Subject: Firefighting humanoid robot, two a year

Hello,

We build special machines to order for fire research institutes and training centres. Several have asked for a walking robot of human shape. An operator steers it to a fire from a safe distance, where it picks up an ordinary extinguisher, aims it and works the lever. We expect to sell two a year.

It has to go upright through doorways 800 mm wide and 2,000 mm high, carry 10 kg in each hand, and weigh no more than 130 kg. It should run for two hours on its own battery at an average of 500 W, at 48 V to suit our chargers. Our control software speaks EtherCAT and expects 32 driven axes: six in each leg, seven in each arm, two in the waist, two in the neck and one in each hand. Customers will also fit their own tools, so each hand must come off at an ISO 9409-1-50-4-M6 face.

The robot will bump into things. Its arms and legs must give a little when they do, and report the load at each joint. Expect smoke, soot, dripping water and air up to 40 °C, but no flames. It always works under a travelling chain hoist, and the doorways have a slot above them for its chain and slings. It may sag into the hoist when power goes, but must not drop to the floor. We need a stop button on the robot and a radio stop. Either must cut the drives even if one switch contact has welded shut.

We are a machine shop of eight people. We can't pay for moulds or dies at this number, and one fitter puts each robot together. A failed drive must be exchangeable at the customer's site without any machining.

Parts and labour should stay below 300,000 euros a robot.

Kind regards

The designer's answer:

**What a crouch and a stretched arm ask of the joints**

I size for a robot of 102 kg with 20 kg in its hands, 122 kg or 1,197 N. In a walking crouch the shank leans 23 degrees, so the knee stands 380 x sin 23 = 148 mm ahead of the ankle. Even with all the weight counted as above the knee, that is 89 N m a knee on two legs and 178 N m on one. The hip's roll axis lies 114 mm inboard of the foot, which asks 136 N m on one leg.

With the arm held out, 10 kg hangs 822 mm from the shoulder and asks 81 N m. The arm itself adds some 40 N m (about 10.7 kg at 0.38 m, an estimate).

**Twenty-eight joints from three drives**

A stiff drive with a torque sensor would report a knock, but would also pass it straight into the gear teeth. So each limb and waist joint gets a spring. A frameless motor turns a strain wave gear, and a steel torsion bar carries the torque to the output. Encoders on both sides of the bar read its twist, which gives the load.

| Size | Joints | Rated / peak, N m | Fastest, deg/s |
|---|---|---|---|
| Large | hip roll and pitch, knee, ankle pitch, waist pitch | 87 / 270 | 336 |
| Medium | hip yaw, ankle roll, waist yaw, shoulder, elbow | 49 / 140 | 390 |
| Small | forearm, wrist | 11 / 55 (wrist rotation 28) | 510 |

One size for all would be simpler. But 28 large drives weigh about 56 kg against 42 kg for the mix (estimates), and a flange of 116 mm is far too big for a wrist, where the small one has 74. Hip yaw and waist yaw have the medium's inside in a wider housing, with a stronger output bearing.

The waist leans the whole upper body, so it has a 160:1 gear instead of 100:1, and gives up to 400 N m or up to 210 deg/s, but not both at once. Its torsion bar is the most loaded: 16 x 400,000 / (π x 14.5³) = 668 MPa in shear. That calls for 42CrMo4 hardened to 52 HRC, at 0.8 of its yield in shear.

The bar fills the hollow shaft, so cables run outside in loops. These drives have no brakes. Even at 0.2 kg apiece, 28 of them would add 5.6 kg, and the hoist is always there.

**Legs that carry their drives high**

A pitch drive at the ankle would sit 720 mm below the hip. At 2 kg it adds 2 x 0.72² = 1.04 kg m² to a straight leg's swing; on the knee's axis it adds 0.23. So it goes on the knee's axis and works the foot through a rod 380 mm long. That takes the knee drive's place, and the knee drive moves up into the thigh with a rod of 150 mm.

Both linkages are parallelograms, so the drive's torque and angle reach the joint unchanged. The knee's crank of 130 mm comes within 16 degrees of dead centre when the leg is straight. There the peak puts 270 / 0.130 / sin 16 = 7.5 kN in the rod, against 22 kN for the bought rod ends. The ankle's crank of 112 mm stays 30 degrees off at both ends of its range, which makes 4.8 kN.

The shin is a plain tube of 6061-T6, 64 mm outside and 58 inside. The knee's peak bends it fore and aft to 32 MPa. The ankle's rod runs 109 mm beside it and bends it sideways with more: 4.8 kN x 109 mm / 8,380 mm³ = 62 MPa, plus 8 MPa along the tube and 140,000 / 8,380 = 17 MPa from the ankle roll's peak. The screw holes lie at those sides and raise that about threefold, to some 260 MPa, against a yield of about 275. That is too close, above all for repeated steps: the tube needs a thicker wall.

**A pelvis with two bearings for each hip**

Hung on the roll drive's output bearing alone, a leg would tilt that bearing with 1,197 N x 0.119 m = 142 N m, plus the pitch drive's 270. I put a second bearing in front, 194 mm away, which takes the same load as about 2.1 kN. The pelvis is therefore two plates 163 mm apart, tied by two cheeks and a keel. The waist drive lies across between the cheeks.

**One motor in each hand**

The software gives a hand one axis. One tendon runs from a spool over pulleys through all five fingers, so a finger that meets the handle stops and the others close on. Elastic cords reopen the hand. As they can also drop its load when a stop cuts the power, the motor must get a spring-applied brake, with a release by hand in case it holds someone's fingers, and the palm room for both. The motor's peak of 3.5 N m on two tendon ends, 8.5 mm off the spool's axis, pulls 206 N in each. Five motors would add four times 130 g at the end of the arm.

**Milled alloy for loads, printed nylon for covers**

Most of the structure is milled or turned from 7075-T6 and anodised. Steel of the same shape would weigh 2.8 times as much, and castings need patterns. Flat plates such as the back plate are laser-cut from 6061.

Covers are laser-sintered PA12, mostly with 2.5 mm walls and painted. This allows double curves, posts and cable ways without a mould. Vacuum-formed covers would need a form for each shape, and separate posts.

**Boards, power and the two stops**

The cost aim decides the electronics. One driver board and one control board, an EtherCAT slave, serve all three drive sizes. The hands use them too, with other shunts on the driver. Three matched drivers would be smaller, but mean three layouts and three sets of spares for two robots a year.

The battery holds 48 V x 21 Ah = 1 kWh. Two contactors in series feed the motors, each with its own stop channel. If one welds, the other still opens. The button and the radio act on both.

One cable a limb carries motor power, logic power and data from drive to drive. Gears, motors, bearings, encoders, force sensors, neck servos, battery and computers are bought.

**Building it, and taking a drive out**

Each drive is built on the bench. The gear is meshed by hand in full view, and the output flange is then pressed on against an anvil, so no force passes through the teeth. Then the pelvis is closed round the waist drive, the legs grow downward from the hips, and the torso, head and arms follow.

A round pin and a diamond pin locate each output, and one diamond pin each housing. The diamond pins take up the scatter between holes, so drives of one kind can be exchanged without reaming. Only the knee levers and foot brackets are reamed as marked sets.

**Check against the brief**

- **Extinguisher:** not shown. At the motor's peak, each finger presses with 2 x 206 N x 4 mm / 60 mm = 27 N at most, 60 mm out from its first joint. The lever's force must be found, and the motor sized to it.
- **Doorway:** met standing. The width is 626 mm over the knee linkages, with the legs upright and the elbows bent, as hands that hang straight down would meet the thighs. The height is 1,892 mm, and about 1,905 as the head nods. Walking isn't shown. The weight must shift 173 - 80 = 93 mm to reach a foot, with 87 mm free a side, so a narrower stance has to be worked out.
- **130 kg:** met at the specified 102 kg. Adding up the parts gives about 115 kg, to be weighed. Loads then rise by about a tenth.
- **10 kg in each hand:** met for short holds only. A stretched shoulder needs 121 N m, between its rated 49 and peak 140. A level wrist needs 10 kg x 9.81 x 0.292 m = 29 N m for the load alone, between its 11 and 55, and the loaded crouch asks more than the knees' rated 87. To carry for longer it must walk on straighter legs, with the elbows bent and the hands hanging from the wrists; as the hips' 136 N m remain, a heat run must show how long. With the waist leaning fully and both arms out, it is missed: about 411 N m is asked of 400, and the controller must refuse it. That stays open: the buyer must agree, or the drive must grow.
- **Two hours at 500 W and 48 V:** the voltage is met. The hours aren't shown: even with a new battery, 1,008 Wh against 1,000 is without reserve for losses. To be tested. As the battery ages it will fall short, so a larger one must go in, for which the torso needs room.
- **32 axes, EtherCAT:** the number is met, with 28 drives, two neck servos and two hand motors. EtherCAT is met on 30 of them; the neck servos hang on RS-485 behind the motion computer. A gateway on the waist's EtherCAT line must take them over.
- **Tool face:** met for the four M6 threads and the centring bore, on the wrist's force sensor. Missed for the standard's locating pin, which has no hole there, and for its outside diameter, which is 64 mm instead of 63. The sensor must be ordered with that hole and a 63 mm face. Its M4 mounting screws now take up every place where the hole could go, so they must move, in the hand adapter too.
- **Give and report:** met by layout at all 26 limb joints. Accuracy to be tested.
- **Smoke, drips, 40 °C:** to be tested. Boards are varnished and gears sealed, but covers have vents and fans. These need drip hoods and filters, and the heat inside must be worked out.
- **Hoist:** met at rest. Two lifting eyes for 230 kg each share about 135 kg with the payload. The jolt when the robot sags into a slack chain is to be tested. A shock absorber above the slings must keep it below 170 kg an eye, which is all they bear when the slings slant in to one chain; its stroke, which deepens the sag, has to be worked out, and its fit in the slot above the doorways checked.
- **Stops:** met by layout, to be tested.
- **Exchange of drives:** met, as no drive is reamed with its neighbours, provided that each spare brings its own clamp ring, faced to its bearing. For the waist's pitch drive the pelvis must be opened, and for a hip's pitch drive the thigh.
- **No moulds or dies:** met for all that the shop makes. The bought thermal pads under the driver boards are die-cut, and the supplier's die is not costed. They must be knife-cut from sheet instead.
- **One fitter:** not shown. The weights to be lifted must be worked out.
- **300,000 euros:** not costed. Quotes and hours must be added up first. Shared boards, three drive sizes and printed covers serve it.

Some weak spots stay open:

- The waist's output screws hold 8 x 10.5 kN x 0.15 x 25 mm = 315 N m by friction. Above that, the pins must help. Their share, 85 N m, has to be worked out.
- The driver's 73 A peak is unproven, and needs a bench test.
- Links can meet. With the waist turned 8 degrees, the back housing touches the pelvis box at 12 degrees back, so the controller must keep them apart.
- Only some 60% of the tendon's pull reaches the middle fingertip (estimate).
- The battery is held by M5 threads in its own case. Its maker must state their strength.
- The shoulder dome's catch is only 0.6 mm deep, and the pelvis box lid has a sliver under 0.5 mm. The catch must be deepened and the sliver thickened.
- Some edges on the knee housings and back plate must be broken by hand.

The model below has none of the changes I ask for above. I won't release it for building until they are all settled.

design.py (build123d, millimetres) builds the pieces and their assembly, and ends with product, the parts list, where each made piece names the folder of its shop programs. Its other words: bodies: what moves as one, the first standing still; joins: how the copies of a body hold; joints: a tree, each at 0 in the pose drawn; loops: pins that close a linkage; couples: gears, screws, belts and cables; cables: drawn only; order: each copy with the way it comes from, and how far; show: about six seconds of the product at work; yearly: how many are made in a year; spec: the ratings, loads, sizes and flows of such a product; drives: what moves each axis; tools: tool points with their payload; balances: it walks, flies, swims or balances; tolerances: datums, sizes and fits that matter, by piece. Part 1 of 6:

FILE: design.py
"""The robot faces +y. Limb pieces are drawn for the right side, about the joint that carries them, with the limb hanging straight."""
import math
from bisect import bisect
from collections import defaultdict
from contextlib import contextmanager
from dataclasses import dataclass, replace
from functools import cache
from itertools import accumulate

from build123d import *


ADD, CUT, KEEP = Mode.ADD, Mode.SUBTRACT, Mode.INTERSECT

# ---------------------------------------------------------------- fits and screws
# Cap screws are of class 12.9 and go in with medium thread locker.
PRESS = 0.07  # interference of a seat that holds by pressure alone
TIGHT = 0.015  # interference of a bearing's seats, m5 and N7; shoulders locate the rings
SNUG = 0.012  # of the journals of the modules' and the ankle axle's ball bearings, k5, which leaves them their play
EASY = 0.015  # play of an output bearing's outer ring in its H7 seat: it goes in by hand, and the clamp ring holds it
SLIP = 0.06  # play of a pilot or a bonded seat, taken off the shaft or added to the bore
PILOT_PLAY = 0.1  # of an output flange's pilot, which guides the link; the round pin and the diamond pin locate it
NIP = 0.04  # a ring that clamps a bearing is faced to stand this proud of the bearing as measured
DOWEL_FIT = 0.012  # ISO 8734 pins, m6, in reamed holes
DIAMOND_PLAY = 0.02  # of a diamond pin's head in its reamed hole, taken off the head
DIAMOND_SHANK = {3: 4, 4: 5, 6: 8}  # length of its pressed shank, by diameter
LEAD = 0.5  # lead-in chamfer
SKIN = 2.5  # wall of the sintered covers
PITCH = {2.5: 0.45, 3: 0.5, 4: 0.7, 5: 0.8, 6: 1, 8: 1.25, 10: 1.5, 12: 1.75}
CLEAR = {2.5: 2.9, 3: 3.4, 4: 4.5, 5: 5.5, 6: 6.6, 8: 9, 10: 11}  # ISO 273 medium
HEAD = {2.5: 4.5, 3: 5.5, 4: 7, 5: 8.5, 6: 10, 8: 13, 10: 16}  # ISO 4762
KEY = {2.5: 2, 3: 2.5, 4: 3, 5: 4, 6: 5, 8: 6, 10: 8}
WAY = {"+x": (1, 0, 0), "-x": (-1, 0, 0), "+y": (0, 1, 0), "-y": (0, -1, 0), "+z": (0, 0, 1), "-z": (0, 0, -1)}


# ---------------------------------------------------------------- sketches and features
def point(axis, level, spot=(0, 0)):
    """A spot of a sketch in space. Sketches across x, y and z have the coordinates (y, z), (x, z) and (x, y)."""
    u, v = spot
    return Vector({"x": (level, u, v), "y": (u, level, v), "z": (u, v, level)}[axis[-1]])


def facing(way, level, spot=(0, 0)):
    """A place whose own z points that way."""
    return Plane(point(way, level, spot), x_dir=WAY["+y" if way[1] == "x" else "+x"], z_dir=WAY[way]).location


def polar(r, angle, centre=(0, 0)):
    return centre[0] + r * math.cos(math.radians(angle)), centre[1] + r * math.sin(math.radians(angle))


def circle_of(d, count, centre=(0, 0), phase=0.5):
    return tuple(polar(d / 2, (k + phase) * 360 / count, centre) for k in range(count))


def grid(us, vs):
    return tuple((u, v) for u in us for v in vs)


def belt(*rounds):
    """The outline that runs anticlockwise round circles (u, v, radius); a negative radius is an inside corner."""
    spans = []
    for (u, v, r), (p, q, s) in zip(rounds, rounds[1:] + rounds[:1]):
        out = math.degrees(math.atan2(q - v, p - u) - math.acos((r - s) / math.hypot(p - u, q - v)))
        spans.append((polar(r, out, (u, v)), polar(s, out, (p, q)), out))
    with BuildSketch(mode=Mode.PRIVATE) as sketch:
        with BuildLine():
            for k, (start, end, out) in enumerate(spans):
                Line(start, end)
                if rounds[k][2]:
                    TangentArc(spans[k - 1][1], start, tangent=polar(1, spans[k - 1][2] + 90))
        make_face()
    return sketch.sketch


def outline(*corners, r=0):
    """A polygon with its corners rounded; (u, v, radius) rounds that corner alone."""
    with BuildSketch(mode=Mode.PRIVATE) as sketch:
        with BuildLine():
            Polyline(*[tuple(corner)[:2] for corner in corners], close=True)
        make_face()
        if r:
            fillet(sketch.vertices(), r)
        for u, v, *radius in corners:
            if any(radius):
                fillet(sketch.vertices().sort_by_distance((u, v, 0))[0], *radius)
    return sketch.sketch


def even_outline(*right, r=0):
    """An outline that is symmetric about u = 0, from its right half."""
    return outline(*right, *[(-u, v) for u, v in reversed(right)], r=r)


def oblong(u0, u1, v0, v1, r=0):
    return outline((u0, v0), (u1, v0), (u1, v1), (u0, v1), r=r)


def slab(axis, sketch, a, b, mode=ADD, at=Location()):
    """Extrudes a sketch along an axis from a to b."""
    plane = {"x": Plane.YZ, "y": Plane.XZ, "z": Plane.XY}[axis]
    extrude(sketch.moved(at * Pos(point(axis, min(a, b))) * plane.location), abs(b - a), dir=turn(at, WAY["+" + axis]), mode=mode)


def rounds(axis, d, a, b, spots=((0, 0),), mode=ADD, at=Location()):
    """Cylinders along an axis from a to b."""
    with Locations(*[at * facing("+" + axis, (a + b) / 2, spot) for spot in spots]):
        Cylinder(d / 2, abs(b - a), mode=mode)


def bore(axis, d, a, b, *spots, at=Location()):
    rounds(axis, d, a, b, spots or ((0, 0),), CUT, at)


def turned(*profile, at=Location(), mode=ADD):
    """Revolves a profile of (diameter, z) about z; (diameter, z, c) chamfers that corner by c."""
    spots, line = [Vector(p[0] / 2, p[1]) for p in profile], []
    for k, (p, here) in enumerate(zip(profile, spots)):
        sides = spots[k - 1], spots[(k + 1) % len(spots)]
        line += [here + (side - here).normalized() * p[2] for side in sides] if len(p) > 2 else [here]
    revolve(outline(*line).moved(at * Plane.XZ.location), Axis(at.position, turn(at, WAY["+z"])), mode=mode)


def seat(d, depth, at):
    """A bore with a lead-in, sunk into the face at which 'at' stands."""
    turned((0, 0), (d + 2 * LEAD, 0), (d, -LEAD), (d, -depth), (0, -depth), at=at, mode=CUT)


def bearing_seat(size, at):
    seat(size[1] - TIGHT, size[2], at)


def turn(place, way):
    return (place * Pos(*way)).position - place.position


@dataclass(frozen=True)
class Screws:
    """A pattern of cap screws, shared by the two pieces that it joins. The heads lie toward 'way' from the joint face at 'level'."""
    way: str
    level: float
    spots: tuple
    d: float
    grip: float
    length: float
    at: Location = None

    def places(self, z):
        return [(self.at or Location()) * facing(self.way, self.level, spot) * Pos(0, 0, z) for spot in self.spots]

    def cut(self, d, z0, z1, mode=CUT):
        with Locations(*self.places((z0 + z1) / 2)):
            Cylinder(d / 2, z1 - z0, mode=mode)

    def clear(self, well=0, below=0):
        """Clearance holes, counterbored where 'well' gives a depth."""
        self.cut(CLEAR[self.d], -below, self.grip)
        if well:
            self.cut(HEAD[self.d] + 0.8, self.grip, self.grip + well)

    def tap(self, depth=0, above=0):
        self.cut(self.d, -(depth or self.length - self.grip + 4 * PITCH[self.d]), above)


def both_sides(screws):
    return screws, replace(screws, way="-x" if screws.way == "+x" else "+x", level=-screws.level)


@dataclass(frozen=True)
class Dowels:
    """Pins across the joint face at 'level'. They are pressed 'sunk' deep into the piece behind it, and locate the one toward 'way'."""
    way: str
    level: float
    spots: tuple
    d: float = 4
    length: float = 10
    sunk: float = 6
    at: Location = None
    diamond: bool = False  # the first is a diamond pin, which takes up the scatter of its distance from the round one or from the spigot

    places = Screws.places

    def diamond_place(self):
        """Its own x points to the round pin or, where it stands alone, to the spigot."""
        first, second, *_ = replace(self, spots=(*self.spots, (0, 0))).places(-self.sunk)
        return Plane(first.position, x_dir=second.position - first.position, z_dir=turn(first, WAY["+z"])).location

    def press(self, through=0):
        """'through' is the thickness of a piece that is reamed from its other face."""
        for place in self.places(-through):
            seat(self.d, through or self.sunk + 1, place * Rot(180 * bool(through), 0, 0))

    def slide(self, depth=0):
        for place in self.places(0):
            seat(self.d, depth or self.length - self.sunk + 1, place * Rot(180, 0, 0))


def make_dowel(d, length):
    with BuildPart() as pin:
        turned((0, 0), (d + DOWEL_FIT, 0, 0.1 * d), (d + DOWEL_FIT, length, 0.1 * d), (0, length))
    return pin.part


def make_diamond_pin(d, length):
    """A round shank, and a head that bears on two lands at +y and -y. A keyed punch presses it in with one relieved side toward the round pin or spigot"""
    shank, step, head, land, waist = d + DOWEL_FIT, DIAMOND_SHANK[d], d - DIAMOND_PLAY, d / 4, 0.7 * d
    edge = math.sqrt(head ** 2 - land ** 2) / 2
    with BuildPart() as pin:
        turned((0, 0), (shank, 0, 0.1 * d), (shank, step), (head, step), (head, length, 0.1 * d), (0, length))
        for side in (-1, 1):
            slab("z", outline((side * land / 2, edge), (side * waist / 2, 0), (side * land / 2, -edge), (side * d, -d), (side * d, d)), step, length, CUT)
    return pin.part


@cache
def make_spring_dowel(d, length):
    """ISO 8752, drawn a little wider than the hole that closes it."""
    with BuildPart() as pin:
        turned((0.6 * d, 0), (d + 0.08, 0, 0.1 * d), (d + 0.08, length, 0.1 * d), (0.6 * d, length))
        slab("z", oblong(0, d, -0.2, 0.2), 0, length, CUT)
    return pin.part


def make_screw(d, length):
    with BuildPart() as screw:
        turned((0, -length), (d, -length, 0.12 * d), (d, 0), (HEAD[d], 0), (HEAD[d], d), (0, d))
        slab("z", hexagon(KEY[d]), 0.45 * d, d, CUT)
    return screw.part


def hexagon(flats):
    return outline(*circle_of(flats / math.cos(math.pi / 6), 6, phase=0))


def hexagon_nut(d, flats, height):
    with BuildPart() as nut:
        slab("z", hexagon(flats), 0, height)
        turned((d, 0), (flats, 0), (1.16 * flats, flats / 16), (1.16 * flats, height - flats / 16), (flats, height), (d, height), mode=KEEP)
    return nut.part


def plain_ring(inner, outer, width):
    with BuildPart() as ring:
        turned((inner, 0, 0.3), (outer, 0, 0.3), (outer, width, 0.3), (inner, width, 0.3))
    return ring.part


def bearing_ring(size, outer):
    """The inner or the outer ring of a bearing (bore, outside, width); the rolling parts count with the outer one."""
    d, big, width = size
    race = d + 0.32 * (big - d)
    return plain_ring(race + 0.1, big, width) if outer else plain_ring(d, race, width)


def left_hand(piece):
    with BuildPart() as left:
        add(mirror(piece, Plane.YZ, mode=Mode.PRIVATE))
    return left.part


# ---------------------------------------------------------------- series-elastic drive modules
BOARD_D, BOARD_T, BOARD_GAP, BOARD_PCD = 54, 1.6, 4, 42  # a driver board, and a control board plugged on it, serve all three sizes
BOARD_SPOTS, BOARD_STACK = tuple(polar(BOARD_PCD / 2, angle) for angle in (-105, 105)), 2 * BOARD_T + BOARD_GAP
NEST_IN, NEST_OUT, NEST_H = 35, 48, 7  # the ring on the rear shield that carries and cools the board
CAP_H, CAP_WALL, PLUG_HOLE = 21, 1.5, 18
SHIELD_T, SEAL_ROOM, COLLAR_T, PAD_T, BOSS_T, TUBE_HEAD, RING_H = 4, 5.5, 3, 0.5, 4, 6, 2.5
MAGNET_SEAT = 2  # length of the sensor magnet's seat on the rotor shaft
DIAPHRAGM_GAP = 1  # the torque tube bears on the flexspline's boss only, and its rim stands this far off the diaphragm
LEAD_X, LEAD_GAP = -21.5, 22  # the motor's cores pass a gap in that ring, and are soldered through the board
CORE_SPOTS, TERMINAL_SPOTS = tuple((LEAD_X, y) for y in (-8, 0, 8)), ((3.25, 0), (13.5, 0))
V_RING_PRESS = 0.6  # by which a V-ring's bore is stretched and its lip is bent back
SQUARE_FIT = 0.03  # interference across the flats of the torsion bar's head; its tail, steel in steel, has TIGHT
RATIO, WAIST_RATIO, WAIST_PEAK = 100, 160, 400  # the waist leans the upper body and both arms' loads on the slowest gear set: its motor gives 430 N m, its gear bears 408


@dataclass(frozen=True)
class Drive:
    """Sizes of a module. Its output face is z = 0 and its body lies toward -z."""
    name: str
    body: float  # the bore that takes it
    flange: float
    flange_t: float
    head: float  # output flange and clamp ring, ahead of the housing
    mounts: tuple  # circle, count, thread, length
    hub: float
    pilot: float
    outputs: tuple  # circle, count, thread, depth
    roller: tuple  # output bearing
    ball: tuple  # rotor bearings
    seal: tuple  # lip seal: bore, outside, width
    v_ring: tuple  # outside, fitted width
    spline: tuple  # circular spline: outside, width, circle, screws (as many as the high-torque set has), thread, length
    cup: tuple  # flexspline: pitch diameter, length, boss, bore, circle, screws, thread
    motor: tuple  # stator outside, stack, end winding, air gap diameter, rotor bore
    wall: float  # between gear and motor
    shaft: tuple  # bore, wave generator seat
    magnet: tuple  # for the rotor's angle sensor: outside, lip beyond the shaft's end
    tube: tuple  # outside, bore
    bar: tuple  # hexagon tail of the torsion bar: across the flats, turned diameter
    square: tuple  # its head, likewise
    dowel: tuple  # diameter, length, depth pressed in
    rating: tuple  # N m rated and peak
    rpm: float  # the most that the greased gear set takes
    sunk: float = 0.5  # of the output bearing, below the housing's face
    like: "Drive" = None  # the size whose inside it shares

    @property
    def core(self): return self.like or self
    @property
    def speed(self): return self.rpm * 6 / RATIO  # of the joint, degrees a second
    @property
    def seat(self): return -self.head - self.flange_t
    @property
    def roller_z(self): return -self.head - self.sunk - self.roller[2]
    @property
    def cup_z(self): return self.collar_z - 0.5 - TUBE_HEAD
    @property
    def gear_z(self): return self.cup_z - self.cup[1]
    @property
    def front_z(self): return self.gear_z - SEAL_ROOM - self.ball[2]
    @property
    def stack_z(self): return self.front_z - 4.5 - self.motor[1]
    @property
    def end_z(self): return self.stack_z - self.motor[2] - 3
    @property
    def rear_z(self): return self.end_z - SHIELD_T + 1.5
    @property
    def board_z(self): return self.end_z - SHIELD_T - NEST_H
    @property
    def tail_z(self): return self.board_z + 3.5  # clear of the chips and pins under the board
    @property
    def length(self): return SHIELD_T + CAP_H - self.end_z
    @property
    def gear_screws(self): return Screws("+z", self.gear_z, circle_of(*self.spline[2:4]), self.spline[4], self.spline[1], self.spline[5])
    @property
    def cup_screws(self): return Screws("-z", self.cup_z, circle_of(*self.cup[4:6]), self.cup[6], BOSS_T, 10)
    @property
    def cap_screws(self): return Screws("-z", self.end_z, circle_of((self.core.body + self.motor[0]) / 2, 2), 2.5, SHIELD_T + 3, 12)
    @property
    def board_screws(self): return Screws("-z", self.board_z + PAD_T, BOARD_SPOTS, 2.5, PAD_T + BOARD_STACK, 12)
    @property
    def socket_z(self): return self.tail_z + 2 * self.bar[0]  # the torsion bar is free from here to its head
    @property
    def square_z(self): return self.collar_z + self.ball[2] + 0.5
    @property
    def collar_z(self): return self.roller_z - COLLAR_T
    @property
    def collar(self): return self.roller[0] + 6
    @property
    def lead(self): return 2.9 if self.body < 70 else 4.7  # three motor cores of 0.75 or 2.5 mm2, and the winding's thermistor
    @property
    def reader_z(self): return self.cup_z - 2.5  # where the encoders' lead leaves the gear room
    @property
    def lead_r(self): return (self.motor[0] + self.motor[3]) / 4  # where the motor's leads pass the shield

    def cut_notch(self):
        bore("z", 9, self.end_z - SHIELD_T, self.end_z + 9, (self.core.body / 2 + 2, 0))

    def mount(self, at=None):
        """The screws through clamp ring and housing into the link that carries the module."""
        d, count, thread, length = self.mounts
        return Screws("+z", self.seat, circle_of(d, count), thread, -self.seat - 1 - thread, length, at)

    def output(self, at=None, grip=6):
        """The screws through the driven link into the output flange."""
        d, count, thread, depth = self.outputs
        return Screws("+z", 0, circle_of(d, count), thread, grip, grip + depth, at)

    def mount_dowel(self, at=None):
        """With the two in the output flange, it gives the joint its zero."""
        d, length, _ = self.dowel
        return Dowels("-z", self.seat, ((-self.mounts[0] / 2, 0),), d, length, self.flange_t - 1, at, diamond=True)

    def output_dowels(self, at=None):
        return Dowels("+z", 0, circle_of(self.outputs[0], 2, phase=0), *self.dowel, at, diamond=True)

    def cut_mount(self, at, depth, through=0):
        seat(self.body, depth, at * Pos(0, 0, self.seat))
        self.mount(at).tap(through)
        self.mount_dowel(at).slide()

    def cut_output(self, at, thickness):
        seat(self.pilot, thickness, at * Rot(180, 0, 0))
        self.output(at).clear(well=thickness - self.output().grip)
        self.output_dowels(at).slide()


LARGE = Drive("Large", 96, 116, 7, 9, (106, 8, 5, 20), 70, 30, (50, 8, 6, 10), (60, 90, 13), (25, 37, 7), (28, 35, 4), (29, 6), (85, 10, 75, 16, 4, 16),
              (63.5, 32, 40, 22, 32, 8, 6), (85, 13, 5.5, 63, 51), 8, (22, 24.5), (29, 2), (21, 17.5), (15, 17), (17, 22), (4, 10, 6), (87, 270), 5600)
MEDIUM = Drive("Medium", 80, 96, 6, 7, (87.5, 6, 4, 16), 57, 24, (40, 8, 5, 10), (50, 72, 12), (20, 32, 7), (22, 28, 4), (22, 4.5), (68, 7.5, 62, 16, 3, 12),
               (50.8, 29, 33, 16, 25.5, 8, 5), (70, 10, 5, 51, 40), 6, (16.5, 19), (30, 1.5), (15.5, 13), (11, 12.4), (14, 18), (4, 10, 6), (49, 140), 6500, sunk=1.5)
SMALL = Drive("Small", 60, 74, 5, 6, (67, 4, 3, 12), 38, 13, (22, 6, 4, 6), (30, 55, 10), (15, 24, 5), (16, 22, 3), (17.5, 4.5), (50, 6, 44, 8, 3, 12),
              (35.6, 24.5, 26, 12, 19.5, 6, 4), (50, 14, 4, 35, 26), 6.5, (12.5, 14.5), (30, 1.5), (11.5, 9.5), (8, 8.9), (8.5, 10.5), (3, 8, 5), (11, 55), 8500)
# The waist's and the hips' yaw drives carry 380 N m of tilt on their one bearing, and have crossed rollers that bear 670.
YAW = replace(MEDIUM, name="Yaw", body=88, flange=106, mounts=(97, 6, 4, 14), roller=(50, 80, 13), sunk=0.5, like=MEDIUM)
CUP_DOWELS = Dowels("-z", LARGE.cup_z, circle_of(34, 4, phase=0), 3, 8, 4)  # the large flexsplines' screws alone would slip short of the peak


def drive_housing(s):
    body, rear, stator, waist, wall_z = s.body - SLIP, s.core.body - SLIP, s.motor[0], s.motor[0] + 4, s.gear_z - s.wall
    shoulder = (s.spline[0] + SLIP, s.roller_z, 2) if s is YAW else (s.spline[0] + SLIP, s.roller_z)
    with BuildPart() as housing:
        turned((s.roller[1] + EASY, -s.head, LEAD), (s.flange, -s.head, LEAD), (s.flange, s.seat), (body, s.seat), (body, s.seat - 12),
               (waist, s.seat - 12), (waist, s.end_z + 9), (rear, s.end_z + 9), (rear, s.end_z, LEAD),
               (stator + SLIP, s.end_z, 0.3), (stator + SLIP, s.stack_z + s.motor[1]), (stator - 2.4, s.stack_z + s.motor[1]), (stator - 2.4, wall_z),
               (s.ball[1] + 6, wall_z), (s.ball[1] + 6, s.front_z), (s.ball[1] - TIGHT, s.front_z, LEAD), (s.ball[1] - TIGHT, s.front_z + s.ball[2]),
               (s.seal[1], s.front_z + s.ball[2], 0.2), (s.seal[1], s.gear_z - 1),
               (s.cup[0] + 2, s.gear_z - 1), (s.cup[0] + 2, s.gear_z), (s.spline[0] + SLIP, s.gear_z), shoulder, (s.roller[1] + EASY, s.roller_z))
        s.mount().clear()
        s.mount_dowel().press(s.flange_t)
        s.gear_screws.tap(s.wall + 1)
        s.cap_screws.tap()
        bore("x", 5.5, 0, s.body, (0, s.reader_z))  # potted with silicone round the encoders' lead
        s.cut_notch()
    return housing.part


def guard_screws(*angles):
    return Screws("+z", -1, tuple(polar(GUARD_R, sign * angle) for angle in angles for sign in (-1, 1)), 3, 3, 8)


def drive_clamp_ring(s):
    """Its spigot clamps the bearing's outer ring, and its bore makes a labyrinth gap with the hub ring."""
    spigot, nose = s.roller[1] - SLIP, -s.head - s.sunk - NIP
    with BuildPart() as ring:
        turned((s.hub + 1, -1), (s.flange, -1, LEAD), (s.flange, -s.head), (spigot, -s.head), (spigot, nose), (s.roller[1] - 7, nose), (s.roller[1] - 7, 1 - s.head), (s.hub + 1, 1 - s.head))
        s.mount().clear(well=s.head)
        if s is LARGE:  # for the guards at hip and knee, on either leg
            guard_screws(HIP_GUARD_AT - HIP_GUARD_SCREW, HIP_GUARD_AT + HIP_GUARD_SCREW, 180 + KNEE_LEAN - KNEE_GUARD_SCREW).tap(s.head)
    return ring.part


def drive_flange(s):
    """Goes into its bearing from inside. The inner ring lies between its collar and the hub ring, on which the driven link bears."""
    journal, flat = s.roller[0] + TIGHT, s.square[0] / 2
    with BuildPart() as flange:
        turned((0, 4), (s.pilot - PILOT_PLAY, 4, LEAD), (s.pilot - PILOT_PLAY, 0), (journal, 0, LEAD), (journal, s.roller_z), (s.collar - SLIP, s.roller_z), (s.collar - SLIP, s.collar_z, 0.3), (0, s.collar_z))
        bearing_seat(s.ball, facing("-z", s.collar_z))  # this bearing centres the flexspline
        bore("z", s.ball[1] - 4, s.collar_z, s.square_z)
        slab("z", oblong(-flat, flat, -flat, flat, 1), s.collar_z, 4, CUT)
        s.output().tap()
        s.output_dowels().press()
    return flange.part


def drive_hub_ring(s):
    return plain_ring(s.roller[0] + SLIP, s.hub, s.head + s.sunk + NIP)


def drive_shaft(s):
    journal, cam, rotor, top = s.ball[0] + SNUG, s.shaft[1] - SLIP / 2, s.motor[4] - SLIP, s.gear_z + s.spline[1]
    shoulder, low, tail = s.stack_z + s.motor[1] + 2, s.stack_z - 2, s.rear_z - 4
    with BuildPart() as shaft:
        turned((s.shaft[0], top), (cam, top, 0.3), (cam, s.gear_z - SEAL_ROOM), (journal, s.gear_z - SEAL_ROOM), (journal, s.front_z), (journal + 2.5, s.front_z),
               (journal + 2.5, s.front_z - 1), (rotor + 3, s.front_z - 1), (rotor + 3, shoulder), (rotor, shoulder), (rotor, low, LEAD),
               (journal + 2.5, low), (journal + 2.5, s.rear_z + s.ball[2]), (journal, s.rear_z + s.ball[2]), (journal, tail, 0.3), (s.shaft[0], tail))
    return shaft.part


def drive_seal_sleeve(s):
    """The lip seal's track: 52 HRC, plunge ground."""
    with BuildPart() as sleeve:
        turned((s.shaft[1], 0), (s.seal[0], 0, 0.3), (s.seal[0], SEAL_ROOM), (s.shaft[1], SEAL_ROOM))
    return sleeve.part


def drive_v_ring(s):
    """Stretched on the torque tube, with its lip pressed on the wave generator at z = 0; it keeps the grease out of the hollow shaft."""
    d, width = s.v_ring
    hole, lip = s.tube[0] - V_RING_PRESS, -V_RING_PRESS
    with BuildPart() as ring:
        turned((hole, width), (d - 1, width), (d - 1, width / 2), (s.tube[0] + 4, width / 2), (d, 1), (d, lip), (d - 2, lip), (hole, width / 2 - 0.4))
    return ring.part


def drive_tube(s):
    """Carries the flexspline's torque back through the rotor to the far end of the torsion bar. Hardened through to 48 HRC, its journal ground."""
    tail, pilot, rim, face = s.tail_z, s.cup[3] - SLIP, s.cup[2] + 4, s.cup_z + TUBE_HEAD
    journal, top, boss, relief = s.ball[0] + SNUG, s.collar_z + s.ball[2], s.cup[2], s.cup_z + DIAPHRAGM_GAP
    with BuildPart() as tube:
        turned((s.tube[1], top, 1.5), (journal, top, 0.3), (journal, s.collar_z), (journal + 2.5, s.collar_z), (journal + 2.5, face), (rim, face, LEAD),
               (rim, relief), (boss, relief), (boss, s.cup_z, 0.3),
               (pilot, s.cup_z, LEAD), (pilot, s.cup_z - 3), (s.tube[0], s.cup_z - BOSS_T), (s.tube[0], tail, 0.3), (0, tail), (0, s.socket_z), (s.tube[1], s.socket_z))
        slab("z", belt(*[(x, y, 0.5) for x, y in circle_of((s.bar[0] - 1) / math.cos(math.pi / 6), 6, phase=0)]), tail, s.socket_z, CUT)
        s.cup_screws.cut(s.cup[6], s.cup_z - s.collar_z, 0)
        if s is LARGE:
            CUP_DOWELS.press(TUBE_HEAD)
    return tube.part


def drive_torsion_bar(s, stock=0):
    """Hardened through to 52 HRC; its flats are ground, by 'stock' a side, and pressed into tube and flange.

    Weight and payload take it to 0.6 of its yield in shear at most, the drive's peak to 0.8.
    """
    (flats, tail), (side, head) = s.bar, s.square
    waist, flat, middle = flats - 0.5, (side + SQUARE_FIT) / 2 + stock, s.square_z - 10
    with BuildPart() as bar:
        slab("z", hexagon(flats + TIGHT + 2 * stock), s.tail_z, middle)
        slab("z", oblong(-flat, flat, -flat, flat), middle, 4)
        turned((0, 1), (3.5, 4), (head, 4, LEAD), (head, s.square_z + 2), (waist, s.square_z - 3), (waist, s.socket_z + 4), (tail, s.socket_z), (tail, s.tail_z, 0.3), (0, s.tail_z), mode=KEEP)
    return bar.part


def drive_shield(s, nest=True):
    spigot, back, top, rim = s.motor[0], s.end_z - SHIELD_T, s.rear_z + s.ball[2], s.board_z + PAD_T
    race, floor = s.ball[1] - TIGHT, s.rear_z - 0.3  # the front bearing locates the rotor
    with BuildPart() as shield:
        turned((race, top, LEAD), (s.ball[1] + 6, top), (s.ball[1] + 6, s.end_z + 1.5), (spigot, s.end_z + 1.5, 0.3), (spigot, s.end_z), (s.body - 0.5, s.end_z),
               (s.body - 0.5, back), (s.ball[1] - 3, back), (s.ball[1] - 3, floor), (race, floor))
        s.cap_screws.clear()
        if nest:
            turned((NEST_OUT, back), (NEST_OUT, rim), (NEST_IN, rim), (NEST_IN, back))
            s.board_screws.tap()
            slab("z", oblong(-FAR, 0, -LEAD_GAP / 2, LEAD_GAP / 2), rim, back, CUT)
        bore("z", s.lead + 0.5, back, top, (-s.lead_r, 0))
        s.cut_notch()
    return shield.part


def make_thermal_pad():
    """Insulates the driver's underside from the ring that cools it."""
    with BuildPart() as pad:
        turned((NEST_IN, 0), (NEST_OUT, 0), (NEST_OUT, PAD_T), (NEST_IN, PAD_T))
        slab("z", oblong(-FAR, 0, -LEAD_GAP / 2, LEAD_GAP / 2), 0, PAD_T, CUT)
        bore("z", CLEAR[2.5], 0, PAD_T, *BOARD_SPOTS)
    return pad.part


def drive_cap(s):
    rim, outer = s.end_z - SHIELD_T, s.body - 0.5
    with BuildPart() as cap:
        turned((outer - 2 * CAP_WALL, rim), (outer, rim), (outer, -s.length, 2), (PLUG_HOLE, -s.length), (PLUG_HOLE, CAP_WALL - s.length), (outer - 2 * CAP_WALL, CAP_WALL - s.length, 1.2))
        s.cap_screws.cut(6.6, SHIELD_T, SHIELD_T + 3, ADD)
        rounds("z", outer, -s.length, rim, mode=KEEP)
        s.cap_screws.clear(well=CAP_H)
        slab("z", oblong(0, outer, 1 - PLUG_HOLE / 2, PLUG_HOLE / 2 - 1), -s.length, rim - 5, CUT)  # the leads leave at the end or at the side
        slab("z", oblong(0, outer, -2, 2), -s.length, rim, CUT)
        for y in (-12, 12):  # a tie through these takes the cables' pull
            slab("z", oblong(16, 21, y - 1, y + 1), -s.length, CAP_WALL - s.length, CUT)
    return cap.part


def board_blank():
    with BuildPart() as board:
        rounds("z", BOARD_D, 0, BOARD_T)
        slab("z", oblong(-BOARD_D, BOARD_D, -NEST_OUT / 2, NEST_OUT / 2), 0, BOARD_T, KEEP)
        bore("z", 2.7, 0, BOARD_T, *BOARD_SPOTS)
    return board.part


def make_driver_board():
    with BuildPart() as board:
        add(board_blank())
        bore("z", 3, 0, BOARD_T, *CORE_SPOTS)
        bore("z", 4.2, 0, BOARD_T, *TERMINAL_SPOTS)
    return board.part


def make_control_board():
    with BuildPart() as board:
        add(board_blank())
        slab("z", belt((0, 0, PLUG_HOLE / 2), (BOARD_D, 0, PLUG_HOLE / 2)), 0, BOARD_T, CUT)  # open above the driver's screw terminals
    return board.part


def make_hand_driver_board():
    return make_driver_board()


def make_board_spacer():
    return plain_ring(2.7, 5, BOARD_GAP)


def drive_stator(s):
    d, stack, winding, gap, _ = s.motor
    with BuildPart() as stator:
        turned((gap, 0), (gap + 2.6, 0), (gap + 2.6, -winding, 1.2), (d - 4.4, -winding, 1.2), (d - 4.4, 0), (d, 0), (d, stack),
               (d - 4.4, stack), (d - 4.4, stack + winding, 1.2), (gap + 2.6, stack + winding, 1.2), (gap + 2.6, stack), (gap, stack))
    return stator.part


def drive_rotor(s):
    return plain_ring(s.motor[4], s.motor[3] - 1.2, s.motor[1] + 4)


def drive_sensor_magnet(s):
    """Its lip lies on the shaft's end at z = 0, and brings the field close to the angle sensor, which stands beside the axis under the driver board."""
    (outer, lip), hole = s.magnet, s.ball[0] + SLIP
    with BuildPart() as magnet:
        turned((s.shaft[0], -lip, 0.3), (outer, -lip, 0.3), (outer, MAGNET_SEAT, 0.3), (hole, MAGNET_SEAT, 0.3), (hole, 0), (s.shaft[0], 0))
    return magnet.part


def drive_circular_spline(s):
    with BuildPart() as spline:
        rounds("z", s.spline[0], s.gear_z, s.gear_z + s.spline[1])
        bore("z", s.cup[0] + 0.2, s.gear_z, 0)
        s.gear_screws.clear()
    return spline.part


def drive_flexspline(s):
    d, _, boss, hole = s.cup[:4]
    with BuildPart() as cup:
        turned((hole, s.cup_z, 0.7), (d - 0.4, s.cup_z, 2), (d - 0.4, s.gear_z), (d - 2, s.gear_z), (d - 2, s.cup_z - 0.8, 1.5), (boss, s.cup_z - 0.8), (boss, s.cup_z - BOSS_T), (hole, s.cup_z - BOSS_T))
        s.cup_screws.clear()
        if s is LARGE:
            CUP_DOWELS.slide()
    return cup.part


def drive_wave_generator(s):
    return plain_ring(s.shaft[1], s.cup[0] - 2.2, s.spline[1])


def drive_reader(s):
    """Reads the ring on the flexspline's tube and the one on the output flange; the angle between them is the torque."""
    low, top = s.cup_z + 0.5, s.roller_z - 0.5
    with BuildPart() as reader:
        turned((s.collar + 5, low), (s.spline[0], low), (s.spline[0], top), (s.collar + 5, top))
        slab("z", oblong(0, s.body, -8, 8), low, top, KEEP)
    return reader.part


def spool_screws(s, at, grip):
    """The screws that hold a sleeve to its bracket."""
    d, count, thread, _ = s.mounts
    spots = [spot for spot in circle_of(d, count, phase=0 if s is LARGE else 0.5) if abs(spot[1]) > thread]  # none at the module's dowel
    return Screws("+z", 0, tuple(spots), thread, grip, {3: 12, 4: 16, 5: 12}[thread], at)


def drive_sleeve(s, length, port):
    """A flanged tube that takes a module at its lower end; 'port' places the hole for the leads."""
    waist, rim = s.body + 3, 2 * s.mounts[2]
    with BuildPart() as sleeve:
        turned((s.body, 0, LEAD), (s.flange, 0, LEAD), (s.flange, -rim), (waist, -rim), (waist, rim - length), (s.flange, rim - length), (s.flange, -length, LEAD), (s.body, -length, LEAD))
        for end in (Location(), Pos(0, 0, -length) * Rot(180, 0, 0)):
            spool_screws(s, end, 0).tap(rim)
        if s is not LARGE:
            s.mount_dowel(facing("-z", s.seat - length)).slide()
        bore("x", PLUG_HOLE, 0, s.flange, (0, -port))
    return sleeve.part


def barrel_screws(s, at=None):
    return Screws("+z", 0, tuple(polar(s.mounts[0] / 2, angle) for angle in (-105, 105)), 2.5, 3, 8, at)


def drive_barrel(s, length, ring, neck):
    """The cover round a module that lies across a limb. Its skirt hides the link's ring, and is open between the angles of that ring's 'neck'."""
    inner, outer, hem = s.flange + 1, s.flange + 5, s.seat - ring + 0.6
    with BuildPart() as barrel:
        turned((s.body + 0.6, 0), (inner, 0), (inner, hem), (outer, hem), (outer, length, 0.4), (inner, length), (inner, 3), (s.body + 0.6, 3))
        slab("z", outline((0, 0), polar(FAR, neck[0]), polar(FAR, sum(neck) / 2), polar(FAR, neck[1])), hem, 0, CUT)
        barrel_screws(s).clear()
        slab("x", oblong(-8, 8, s.seat - ring - s.board_z - 2, FAR, 4), 0, outer, CUT)  # cable way
    return barrel.part


# ---------------------------------------------------------------- sculpted covers
def section(x, y0, y1, z0, z1, n, mid, slope, side):
    """The outline across X at x: y0 to y1 wide at height mid, z0 to z1 high. n: 2 an ellipse, 3 full, 6 nearly square; (above, below) if they differ. Both halves lean in from mid by slope, the draft."""
    y, half, edges = (y0 + y1) / 2, (y1 - y0) / 2, []
    for high, power in zip((z1 - mid, z0 - mid), n if isinstance(n, tuple) else (n, n)):
        if abs(high) < 1e-6:
            edges.append(Edge.make_line((x, y1, mid), (x, y0, mid)))
            continue
        lean = min(slope * abs(high), 0.6 * half)
        turns = [k * math.pi / 400 for k in range(401)]
        rise = [abs(math.sin(t)) ** (2 / power) if 0 < k < 400 else 0 for k, t in enumerate(turns)]
        fine = [Vector(x, y + (half - lean * r) * math.copysign(abs(math.cos(t)) ** (2 / power), math.cos(t)), mid + high * r) for t, r in zip(turns, rise)]
        run = [0, *accumulate((b - a).length for a, b in zip(fine, fine[1:]))]
        spots = [(bisect(run, s := run[-1] * k / 12) - 1, s) for k in range(1, 12)]
        points = [fine[0], *(fine[i] + (fine[i + 1] - fine[i]) * ((s - run[i]) / (run[i + 1] - run[i])) for i, s in spots), fine[-1]]
        ways = [Vector(0, -lean, way * high).normalized() * (run[-1] / 12) for way in (1, -1)]
        edges.append(Edge.make_spline(points, ways, parameters=list(range(13)), scale=False))
    return Wire([edges[side < 0], Edge.make_line((x, y0, mid), (x, y1, mid))] if side else edges)


def rounded(s, depth, how):
    """Rows that close the end s over depth: a "dome", a barrel about "y" or "z" (which narrows at its tip, for draft), or "flat" with an edge of that radius."""
    x, y0, y1, z0, z1, n, mid = s
    y, out = (y0 + y1) / 2, []
    for f in (0.12, 0.2, 0.3, 0.4, 0.5, 0.6, 0.7, 0.8, 0.87, 0.93, 0.97, 0.99, 1):
        fy, fz = {"dome": (f, f), "y": (1, f), "z": (f, 1 - (1 - f) ** 4 * 1.3), "flat": (1, 1)}[how]
        edge = abs(depth) * (1 - f) * (how == "flat")
        out.append((x + depth * (1 - math.sqrt(1 - f * f)), y + (y0 - y) * fy + edge, y + (y1 - y) * fy - edge, mid + (z0 - mid) * fz + edge, mid + (z1 - mid) * fz - edge, n, mid))
    return out


def even(rows):
    """Rows at even steps, on curves that pass through the given ones and never overshoot them: a loft through uneven sections bulges."""
    flat = [(*r[:5], *(r[5] if isinstance(r[5], tuple) else (r[5], r[5])), r[6]) for r in rows]
    steps = [math.hypot(b[0] - a[0], max(abs(v - u) for u, v in zip(a[1:5], b[1:5]))) for a, b in zip(flat, flat[1:])]
    rates = [[(v - u) / h for u, v in zip(a, b)] for a, b, h in zip(flat, flat[1:], steps)]
    slopes = [rates[0], *([2 * p * q / (p + q) if p * q > 0 else 0 for p, q in zip(a, b)] for a, b in zip(rates, rates[1:])), rates[-1]]
    out, count = [], min(max(round(sum(steps) / 15), 20), 40)
    for i in range(count):
        s, k = i * sum(steps) / (count - 1), 0
        while k < len(steps) - 1 and s > steps[k]:
            s, k = s - steps[k], k + 1
        t, h = s / steps[k], steps[k]
        r = [(1 + 2 * t) * (1 - t) ** 2 * a + t * (1 - t) ** 2 * h * p + t * t * (3 - 2 * t) * b + t * t * (t - 1) * h * q for a, b, p, q in zip(flat[k], flat[k + 1], slopes[k], slopes[k + 1])]
        out.append((*r[:5], (r[5], r[6]), r[7]))
    return out


def laid(rows, wall, start, end, past):
    rows = [(*r[:5], r[5] if len(r) > 5 else 2.5, r[6] if len(r) > 6 else (r[3] + r[4]) / 2) for r in rows]
    if wall:
        slope = lambda k, i: (rows[min(k + 1, len(rows) - 1)][i] - rows[max(k - 1, 0)][i]) / (rows[min(k + 1, len(rows) - 1)][0] - rows[max(k - 1, 0)][0])
        rows = [(r[0], *(r[i] + wall * math.hypot(1, slope(k, i)) * (1 if i % 2 else -1) for i in range(1, 5)), *r[5:]) for k, r in enumerate(rows)]
    for way, how, past in zip((1, -1), (start, end), past if isinstance(past, tuple) else (past, past)):
        first, rest = (rows[0], rows[1:]) if way > 0 else (rows[-1], rows[-2::-1])
        first = (first[0] + way * (wall if how else -past * bool(wall)), *first[1:])
        rows = ((rounded(first, way * max(how[0] - wall, 1), how[1]) if how else [first]) + rest)[::way]
    return even(rows)


def body(rows, wall=0.0, start=None, end=None, side=0, past=1.0, draft=1.5, at=Plane.XY):
    """A smooth solid along X through rows (x, y0, y1, z0, z1, n, mid); n and mid may be left off; mid = z0 (a flat bottom) is for solid bodies with square or dome ends only.
    start, end: (depth, "dome", "y", "z" or "flat") closes that end inside the first or last x, round or with an edge radius, and the next row lies further in than depth; None cuts it square and leaves it open.
    With wall: the room inside, which runs past an open end. side: 1 or -1 gives only what lies above or below mid; a room then reaches 1 past it, so that a half shell is the one less the other. at: where X, Y and Z lie."""
    rows = [(*r[:6], r[6] - side * bool(wall)) for r in laid(rows, wall, start, end, past)]
    near = [(rows[max(k - 1, 0)], rows[min(k + 1, len(rows) - 1)]) for k in range(len(rows))]
    steep = [min(math.hypot(1, max(abs(b[1] - a[1]), abs(b[2] - a[2])) / (b[0] - a[0])), 4) for a, b in near]
    return Solid.make_loft([at * section(*r, math.tan(math.radians(draft)) * s, side) for r, s in zip(rows, steep)])


UPRIGHT = Plane((0, 0, 0), x_dir=(0, 0, 1), z_dir=(0, 1, 0))  # rows read (z, x0, x1, y0, y1, fullness, widest y)
FAR = 400  # a cut that runs right through


def shell(rows, *posts, past=1.0, flats=(), **ends):
    """A hollow cover, with a post from its wall in to the seat of each screw. 'flats' are cut from it across an axis, and keep their wall."""
    skin, room = body(rows, draft=0, at=UPRIGHT, **ends), body(rows, SKIN, draft=0, at=UPRIGHT, past=past, **ends)
    for solid, wall, mode in ((skin, 0, ADD), (room, SKIN, CUT)):
        with BuildPart(mode=Mode.PRIVATE) as form:
            add(solid)
            for axis, sketch in flats:
                slab(axis, grown(sketch, wall), -FAR, FAR, CUT)
            for screws in posts if wall else ():
                screws.cut(HEAD[screws.d] + 5, 0, FAR / 4)
        add(form.part, mode=mode)


def grown(sketch, by):
    with BuildSketch(mode=Mode.PRIVATE) as wider:
        add(sketch)
        if by:
            offset(amount=by)
    return wider.sketch


def cut_keyhole(s, at, tail):
    """Opens a cover over a joint's hub and its ring of screws."""
    bore("z", s.pilot, 0, FAR, at=at)
    s.output(at).cut(HEAD[s.outputs[2]], 0, FAR)
    slab("z", belt((0, 0, 2), (0, -tail, 2)), 0, FAR, CUT, at)


def half(cover, way):
    """What lies toward 'way' of the seam."""
    sign = sum(WAY[way])
    with BuildPart() as part:
        add(cover)
        slab(way[1], oblong(-FAR, FAR, -FAR, FAR), 0.2 * sign, -FAR * sign, CUT)
    return part.part


# ---------------------------------------------------------------- pelvis and waist
ROLL_X, YAW_X, HIP_DROP, THIGH, SHANK, ANKLE_H = 59, 114, 195, 340, 380, 135
ROLL_FACE, WAIST_AT, WAIST_FACE = -135, (22, 106), 49
PELVIS_REAR, PELVIS_FRONT, PELVIS_T, DECK_Z, SILL_Z, KEEL_Z = -107, 56, 12, 90, 47, -49
CHEEK_X, IDLER_X, HOOD_X = 58, -48, 41  # the waist keeps between the hips when they roll fully out
COLUMN_D, COLUMN_BORE, COLUMN_FOOT, COLUMN_TOP, COLUMN_T, COLUMN_SPIGOT = 80, 62, 61.5, 120, 12, 25  # heights above the waist's pitch axis
ROLL_BEARING, FORK_BEARING, KNEE_BEARING, ANKLE_BEARING = (25, 37, 7), (100, 116, 8), (130, 146, 8), (20, 42, 12)
SADDLE_Y, LINK_T, KEEL_T, ROLL_OUT = 72, 10, 10, 50
ROLL_DRIVE = facing("-y", ROLL_FACE, (ROLL_X, 0))
WAIST_DRIVE, WAIST_SLOT, COLUMN = facing("+x", WAIST_FACE), -90, Pos(0, -WAIST_AT[0], 0)
TWIST_DRIVE = facing("-z", 0)
CHEEKS = ((IDLER_X - CHEEK_X) / 2, (WAIST_FACE + CHEEK_X) / 2)
KEEL_SPOTS = grid((-16, 16), (KEEL_Z - KEEL_T / 2,))
REAR_SCREWS = Screws("-y", PELVIS_REAR, grid(CHEEKS, (59, 79)) + KEEL_SPOTS, 5, 6, 16)
FRONT_SCREWS = Screws("+y", PELVIS_FRONT, grid(CHEEKS, (24, 40)) + KEEL_SPOTS, 5, 6, 16)
REAR_DOWELS, FRONT_DOWELS = Dowels("-y", PELVIS_REAR, grid(CHEEKS, (69,))), Dowels("+y", PELVIS_FRONT, grid(CHEEKS, (32,)))  # they keep the two bearings of each axis in line
KEEL_DOWELS = [replace(dowels, spots=((0, KEEL_Z - KEEL_T / 2),)) for dowels in (REAR_DOWELS, FRONT_DOWELS)]
WAIST_HUB_SCREWS = replace(LARGE.output(facing("+x", WAIST_FACE, WAIST_AT)), grip=3, length=12)
WAIST_SHIELD_SCREWS = replace(LARGE.cap_screws, grip=1.5, length=6)
WAIST_BOARD = facing("+y", PELVIS_REAR + NEST_H, (0, 58))  # the waist's pitch drive has no room for boards at its tail
WAIST_BOARD_SCREWS = Screws("+z", -PAD_T, BOARD_SPOTS, 2.5, PAD_T + BOARD_STACK, 12, WAIST_BOARD)
COLUMN_SCREWS = [Screws("+x", COLUMN_BORE / 2, grid((0,), (COLUMN_FOOT + 7, COLUMN_FOOT + 19)), 5, 2.5, 10, COLUMN * Rot(0, 0, angle)) for angle in range(0, 360, 90)]
PELVIS_COVER_SCREWS = Screws("+x", CHEEK_X, ((-80, 64), (-44, 76)), 3, 1.6, 8)
HOOD_SCREWS = Screws("+x", CHEEK_X, ((-54, 108), (-49, 122)), 3, 2, 8)
HOOD_ROWS = [(HOOD_X, -73, 88, 40, 172, 2.4), (CHEEK_X, -70, 88, 40, 172, 2.4), (71, -58, 76, 50, 162, 2.3), (79, -34, 50, 72, 140, 2.1)]
BOX_W, BOX_Y, BOX_Z, BOX_SEAM, BOX_NOSE = 39, (-222, -158), (-18, 160), -198, -76
BOX_SCREWS = Screws("+z", DECK_Z, grid((-18, 18), (PELVIS_REAR - PELVIS_T / 2,)), 4, SKIN, 10)
LID_SCREWS = Screws("-y", BOX_SEAM, grid((-16, 16), (40,)) + grid((-32, 32), (137,)), 3, 3, 9.5)
BOX_FAN_Z, COMPUTER, IMU = 124, (68, 98, 30), (24, 22, 10)

BOX_FAN, COMPUTER_AT, IMU_AT = facing("+y", BOX_Y[0] + SKIN, (0, BOX_FAN_Z)), Pos(0, BOX_NOSE - 11 - COMPUTER[1] / 2, DECK_Z + 8), Pos(0, PELVIS_FRONT - 12, KEEL_Z)
BOX_FAN_SCREWS = Screws("-z", 0, grid((-20, 20), (-20, 20)), 3, SKIN, 9.5)  # 50 mm fan, holes 40 apart
BOX_PORT = (-130, 140)
COMPUTER_SCREWS = Screws("-y", COMPUTER[1] / 2, grid((-22, 22), (15,)), 3, 3, 9.5)
IMU_SCREWS = Screws("+z", 0, grid((-8.5, 8.5), (0,)), 2.5, IMU[2], 16)
PELVIS_LOBE, PELVIS_CREST = (ROLL_X, 0, 60), (46, DECK_Z - 22, 22)


def pelvis_outline(inset=0):
    return belt(*[(sign * x, z, r - inset) for sign, (x, z, r) in ((-1, PELVIS_LOBE), (1, PELVIS_LOBE), (1, PELVIS_CREST), (-1, PELVIS_CREST))])


def make_pelvis_rear_plate():
    with BuildPart() as plate:
        slab("y", pelvis_outline(), PELVIS_REAR - PELVIS_T, PELVIS_REAR)
        turned((NEST_IN, -NEST_H), (NEST_OUT, -NEST_H), (NEST_OUT, -PAD_T), (NEST_IN, -PAD_T), at=WAIST_BOARD)
        slab("z", oblong(-FAR, 0, -LEAD_GAP / 2, LEAD_GAP / 2), -NEST_H, 0, CUT, WAIST_BOARD)
        for angle in (0, 180):
            LARGE.cut_mount(Rot(0, angle, 0) * ROLL_DRIVE, PELVIS_T, PELVIS_T)
        WAIST_BOARD_SCREWS.tap()
        BOX_SCREWS.tap()
        REAR_SCREWS.clear(well=PELVIS_T)
        REAR_DOWELS.slide()
        KEEL_DOWELS[0].slide()
    return plate.part


def make_pelvis_front_plate():
    face, axes = PELVIS_FRONT + PELVIS_T, grid((-ROLL_X, ROLL_X), (0,))
    with BuildPart() as plate:
        slab("y", pelvis_outline(), PELVIS_FRONT, face)
        slab("y", oblong(-CHEEK_X - 4, CHEEK_X + 4, SILL_Z, FAR, 7), 0, FAR, CUT)  # takes the waist's barrel
        for pocket in ((-38, 38, -38, 38), (78, 108, -26, 26), (-108, -78, -26, 26)):
            slab("y", oblong(*pocket, 12), PELVIS_FRONT + 3, face, CUT)
        rounds("y", ROLL_BEARING[0] + 3, face, SADDLE_Y, axes)
        rounds("y", ROLL_BEARING[0] + TIGHT, SADDLE_Y, SADDLE_Y + ROLL_BEARING[2], axes)
        bore("y", 14, 0, FAR, *axes)
        FRONT_SCREWS.clear(well=PELVIS_T)
        FRONT_DOWELS.slide()
        KEEL_DOWELS[1].slide()
    return plate.part


def make_pelvis_keel():
    with BuildPart() as keel:
        slab("z", oblong(-26, 26, PELVIS_REAR, PELVIS_FRONT), KEEL_Z - KEEL_T, KEEL_Z)
        slab("z", oblong(-15, 15, PELVIS_REAR + 22, PELVIS_FRONT - 22, 10), -FAR, 0, CUT)
        replace(IMU_SCREWS, at=IMU_AT).tap(KEEL_T)
        for screws in (REAR_SCREWS, FRONT_SCREWS):
            screws.tap()
        for dowels in KEEL_DOWELS:
            dowels.press()
    return keel.part


def make_right_pelvis_cover():
    """Lies round the hip's roll drive, flush with the plates, and is hollowed where the yaw housing swings round it."""
    wall = PELVIS_COVER_SCREWS.grip

    def form(t):
        with BuildPart(mode=Mode.PRIVATE) as solid:
            slab("y", pelvis_outline(t), PELVIS_REAR + 0.5 - t, PELVIS_FRONT - 0.5 + t)
            slab("x", oblong(-FAR, FAR, -FAR, FAR), -FAR, CHEEK_X - t, CUT)
            with BuildPart(mode=CUT):
                with Locations(facing("+y", 0, (ROLL_X, 0)) * Rot(0, 0, 180)):
                    Torus(YAW_X, HIP_TUBE / 2 + 1.5 + t)
                slab("x", oblong(-FAR, FAR, -FAR, FAR), -FAR, CHEEK_X + wall - t, CUT)
        return solid.part

    with BuildPart() as cover:
        add(form(0))
        with BuildPart(mode=CUT):
            add(form(wall))
            PELVIS_COVER_SCREWS.cut(11, 0, 60)
        slab("x", oblong(-14, 34, -FAR, 34, 8), 0, FAR, CUT)  # cable way
        bore("x", 50, 0, FAR, WAIST_AT)
        PELVIS_COVER_SCREWS.clear(well=60)
    return cover.part


def cheek_outline(*hub):
    """A side of the pelvis, from plate to plate over the hip's roll drive."""
    return belt((PELVIS_REAR, 52, 0), (-6, 32, -20), (30, 18, 0), (PELVIS_FRONT, 18, 0), *hub, (-50, 120, 10), (-84, 106, -20), (PELVIS_REAR, 86, 0))


def cut_cheek_holes(side):
    for screws, dowels in ((REAR_SCREWS, REAR_DOWELS), (FRONT_SCREWS, FRONT_DOWELS)):
        screws.tap()
        dowels.press()
    for screws in (PELVIS_COVER_SCREWS, HOOD_SCREWS):
        both_sides(screws)[side].tap(PELVIS_T)


def make_waist_cheek():
    hub = WAIST_HUB_SCREWS.at
    with BuildPart() as cheek:
        slab("x", cheek_outline((*WAIST_AT, 34)), WAIST_FACE, CHEEK_X)
        seat(LARGE.pilot, PELVIS_T, hub * Rot(180, 0, 0))
        WAIST_HUB_SCREWS.clear(well=PELVIS_T)
        LARGE.output_dowels(hub).slide()
        bore("x", 24, 0, FAR, (-28, 108), (-22, 74), (28, 52))
        cut_cheek_holes(0)
    return cheek.part


def make_waist_idler_cheek():
    with BuildPart() as cheek:
        slab("x", cheek_outline((PELVIS_FRONT + 4, 50, -4), (*WAIST_AT, 62)), -CHEEK_X, IDLER_X)
        bearing_seat(FORK_BEARING, facing("+x", IDLER_X, WAIST_AT))
        bore("x", FORK_BEARING[1] - 5, -FAR, 0, WAIST_AT)
        cut_cheek_holes(1)
    return cheek.part


def make_waist_barrel():
    """Holds the pitch drive, whose output stands still on the pelvis, and leans with the column."""
    journal, end, floor, y = FORK_BEARING[0] + TIGHT, IDLER_X - FORK_BEARING[2], WAIST_FACE + LARGE.seat, COLUMN.position.Y
    with BuildPart() as barrel:
        turned((0, end), (journal, end), (journal, IDLER_X), (104, IDLER_X), (104, floor), (0, floor), at=facing("+x", 0))
        for r, start in ((52, -floor), (LARGE.flange / 2 + 1, floor - 16)):  # saddle and flange
            slab("x", belt((0, 0, r), (y + 38, COLUMN_FOOT, 0), (y - 33, COLUMN_FOOT, 0)), start, floor)
        rounds("z", COLUMN_BORE - SLIP / 2, COLUMN_FOOT, COLUMN_FOOT + COLUMN_SPIGOT, at=COLUMN)
        LARGE.cut_mount(WAIST_DRIVE * Rot(0, 0, WAIST_SLOT), floor - end)
        bore("z", 46, 16, FAR, at=COLUMN)
        for screws in COLUMN_SCREWS:
            screws.tap(10)
    return barrel.part


def make_waist_column():
    roof = COLUMN_TOP - COLUMN_T
    with BuildPart() as column:
        turned((0, COLUMN_TOP), (COLUMN_D, COLUMN_TOP, 1), (COLUMN_D, COLUMN_FOOT, LEAD), (COLUMN_BORE, COLUMN_FOOT, LEAD), (COLUMN_BORE, roof), (0, roof))
        MEDIUM.cut_output(facing("-z", COLUMN_TOP), COLUMN_T)
        for screws in COLUMN_SCREWS:
            replace(screws, at=COLUMN.inverse() * screws.at).clear(well=12, below=2)
    return column.part


def make_waist_rear_shield():
    with BuildPart() as shield:
        add(drive_shield(LARGE, nest=False))
        for x, y in (*WAIST_SHIELD_SCREWS.spots, (24, 0)):  # the screws' heads and the encoders' lead lie flush
            slab("z", belt((x, y, 3.5), (3 * x, 3 * y, 3.5)), -FAR, LARGE.end_z - WAIST_SHIELD_SCREWS.grip, CUT)
    return shield.part


def make_rotor_sensor():
    with BuildPart() as sensor:
        turned((36, 0), (40, 0), (40, 2), (24, 7), (0, 7), (0, 4), (24, 4), (36, 1.8))
    return sensor.part


def make_right_waist_hood():
    """Covers an end of the barrel. Its underside slants over the hip's cap when that rolls fully out."""
    rolled, ends = Pos(ROLL_X, 0, 0) * Rot(0, -ROLL_OUT, 0), dict(past=(1, -SKIN), draft=0)
    under, everywhere = HIP_TOP + HIP_CAP_T + 1, oblong(-FAR, FAR, -FAR, FAR)
    with BuildPart() as hood:
        add(body(HOOD_ROWS, **ends))
        slab("z", everywhere, -FAR, under, CUT, rolled)
        with BuildPart(mode=CUT):
            add(body(HOOD_ROWS, SKIN, **ends))
            slab("z", everywhere, -FAR, under + 2, CUT, rolled)
            HOOD_SCREWS.cut(10.5, 0, 40)
        slab("z", everywhere, -FAR, DECK_Z, CUT)
        slab("x", oblong(-FAR, -40, 0, 131), 0, CHEEK_X, CUT)
        slab("x", belt((*WAIST_AT, 17), (WAIST_AT[0], 0, 17)), 0, 66, CUT)  # room for the rotor's sensor
        HOOD_SCREWS.clear(well=40)
    return hood.part
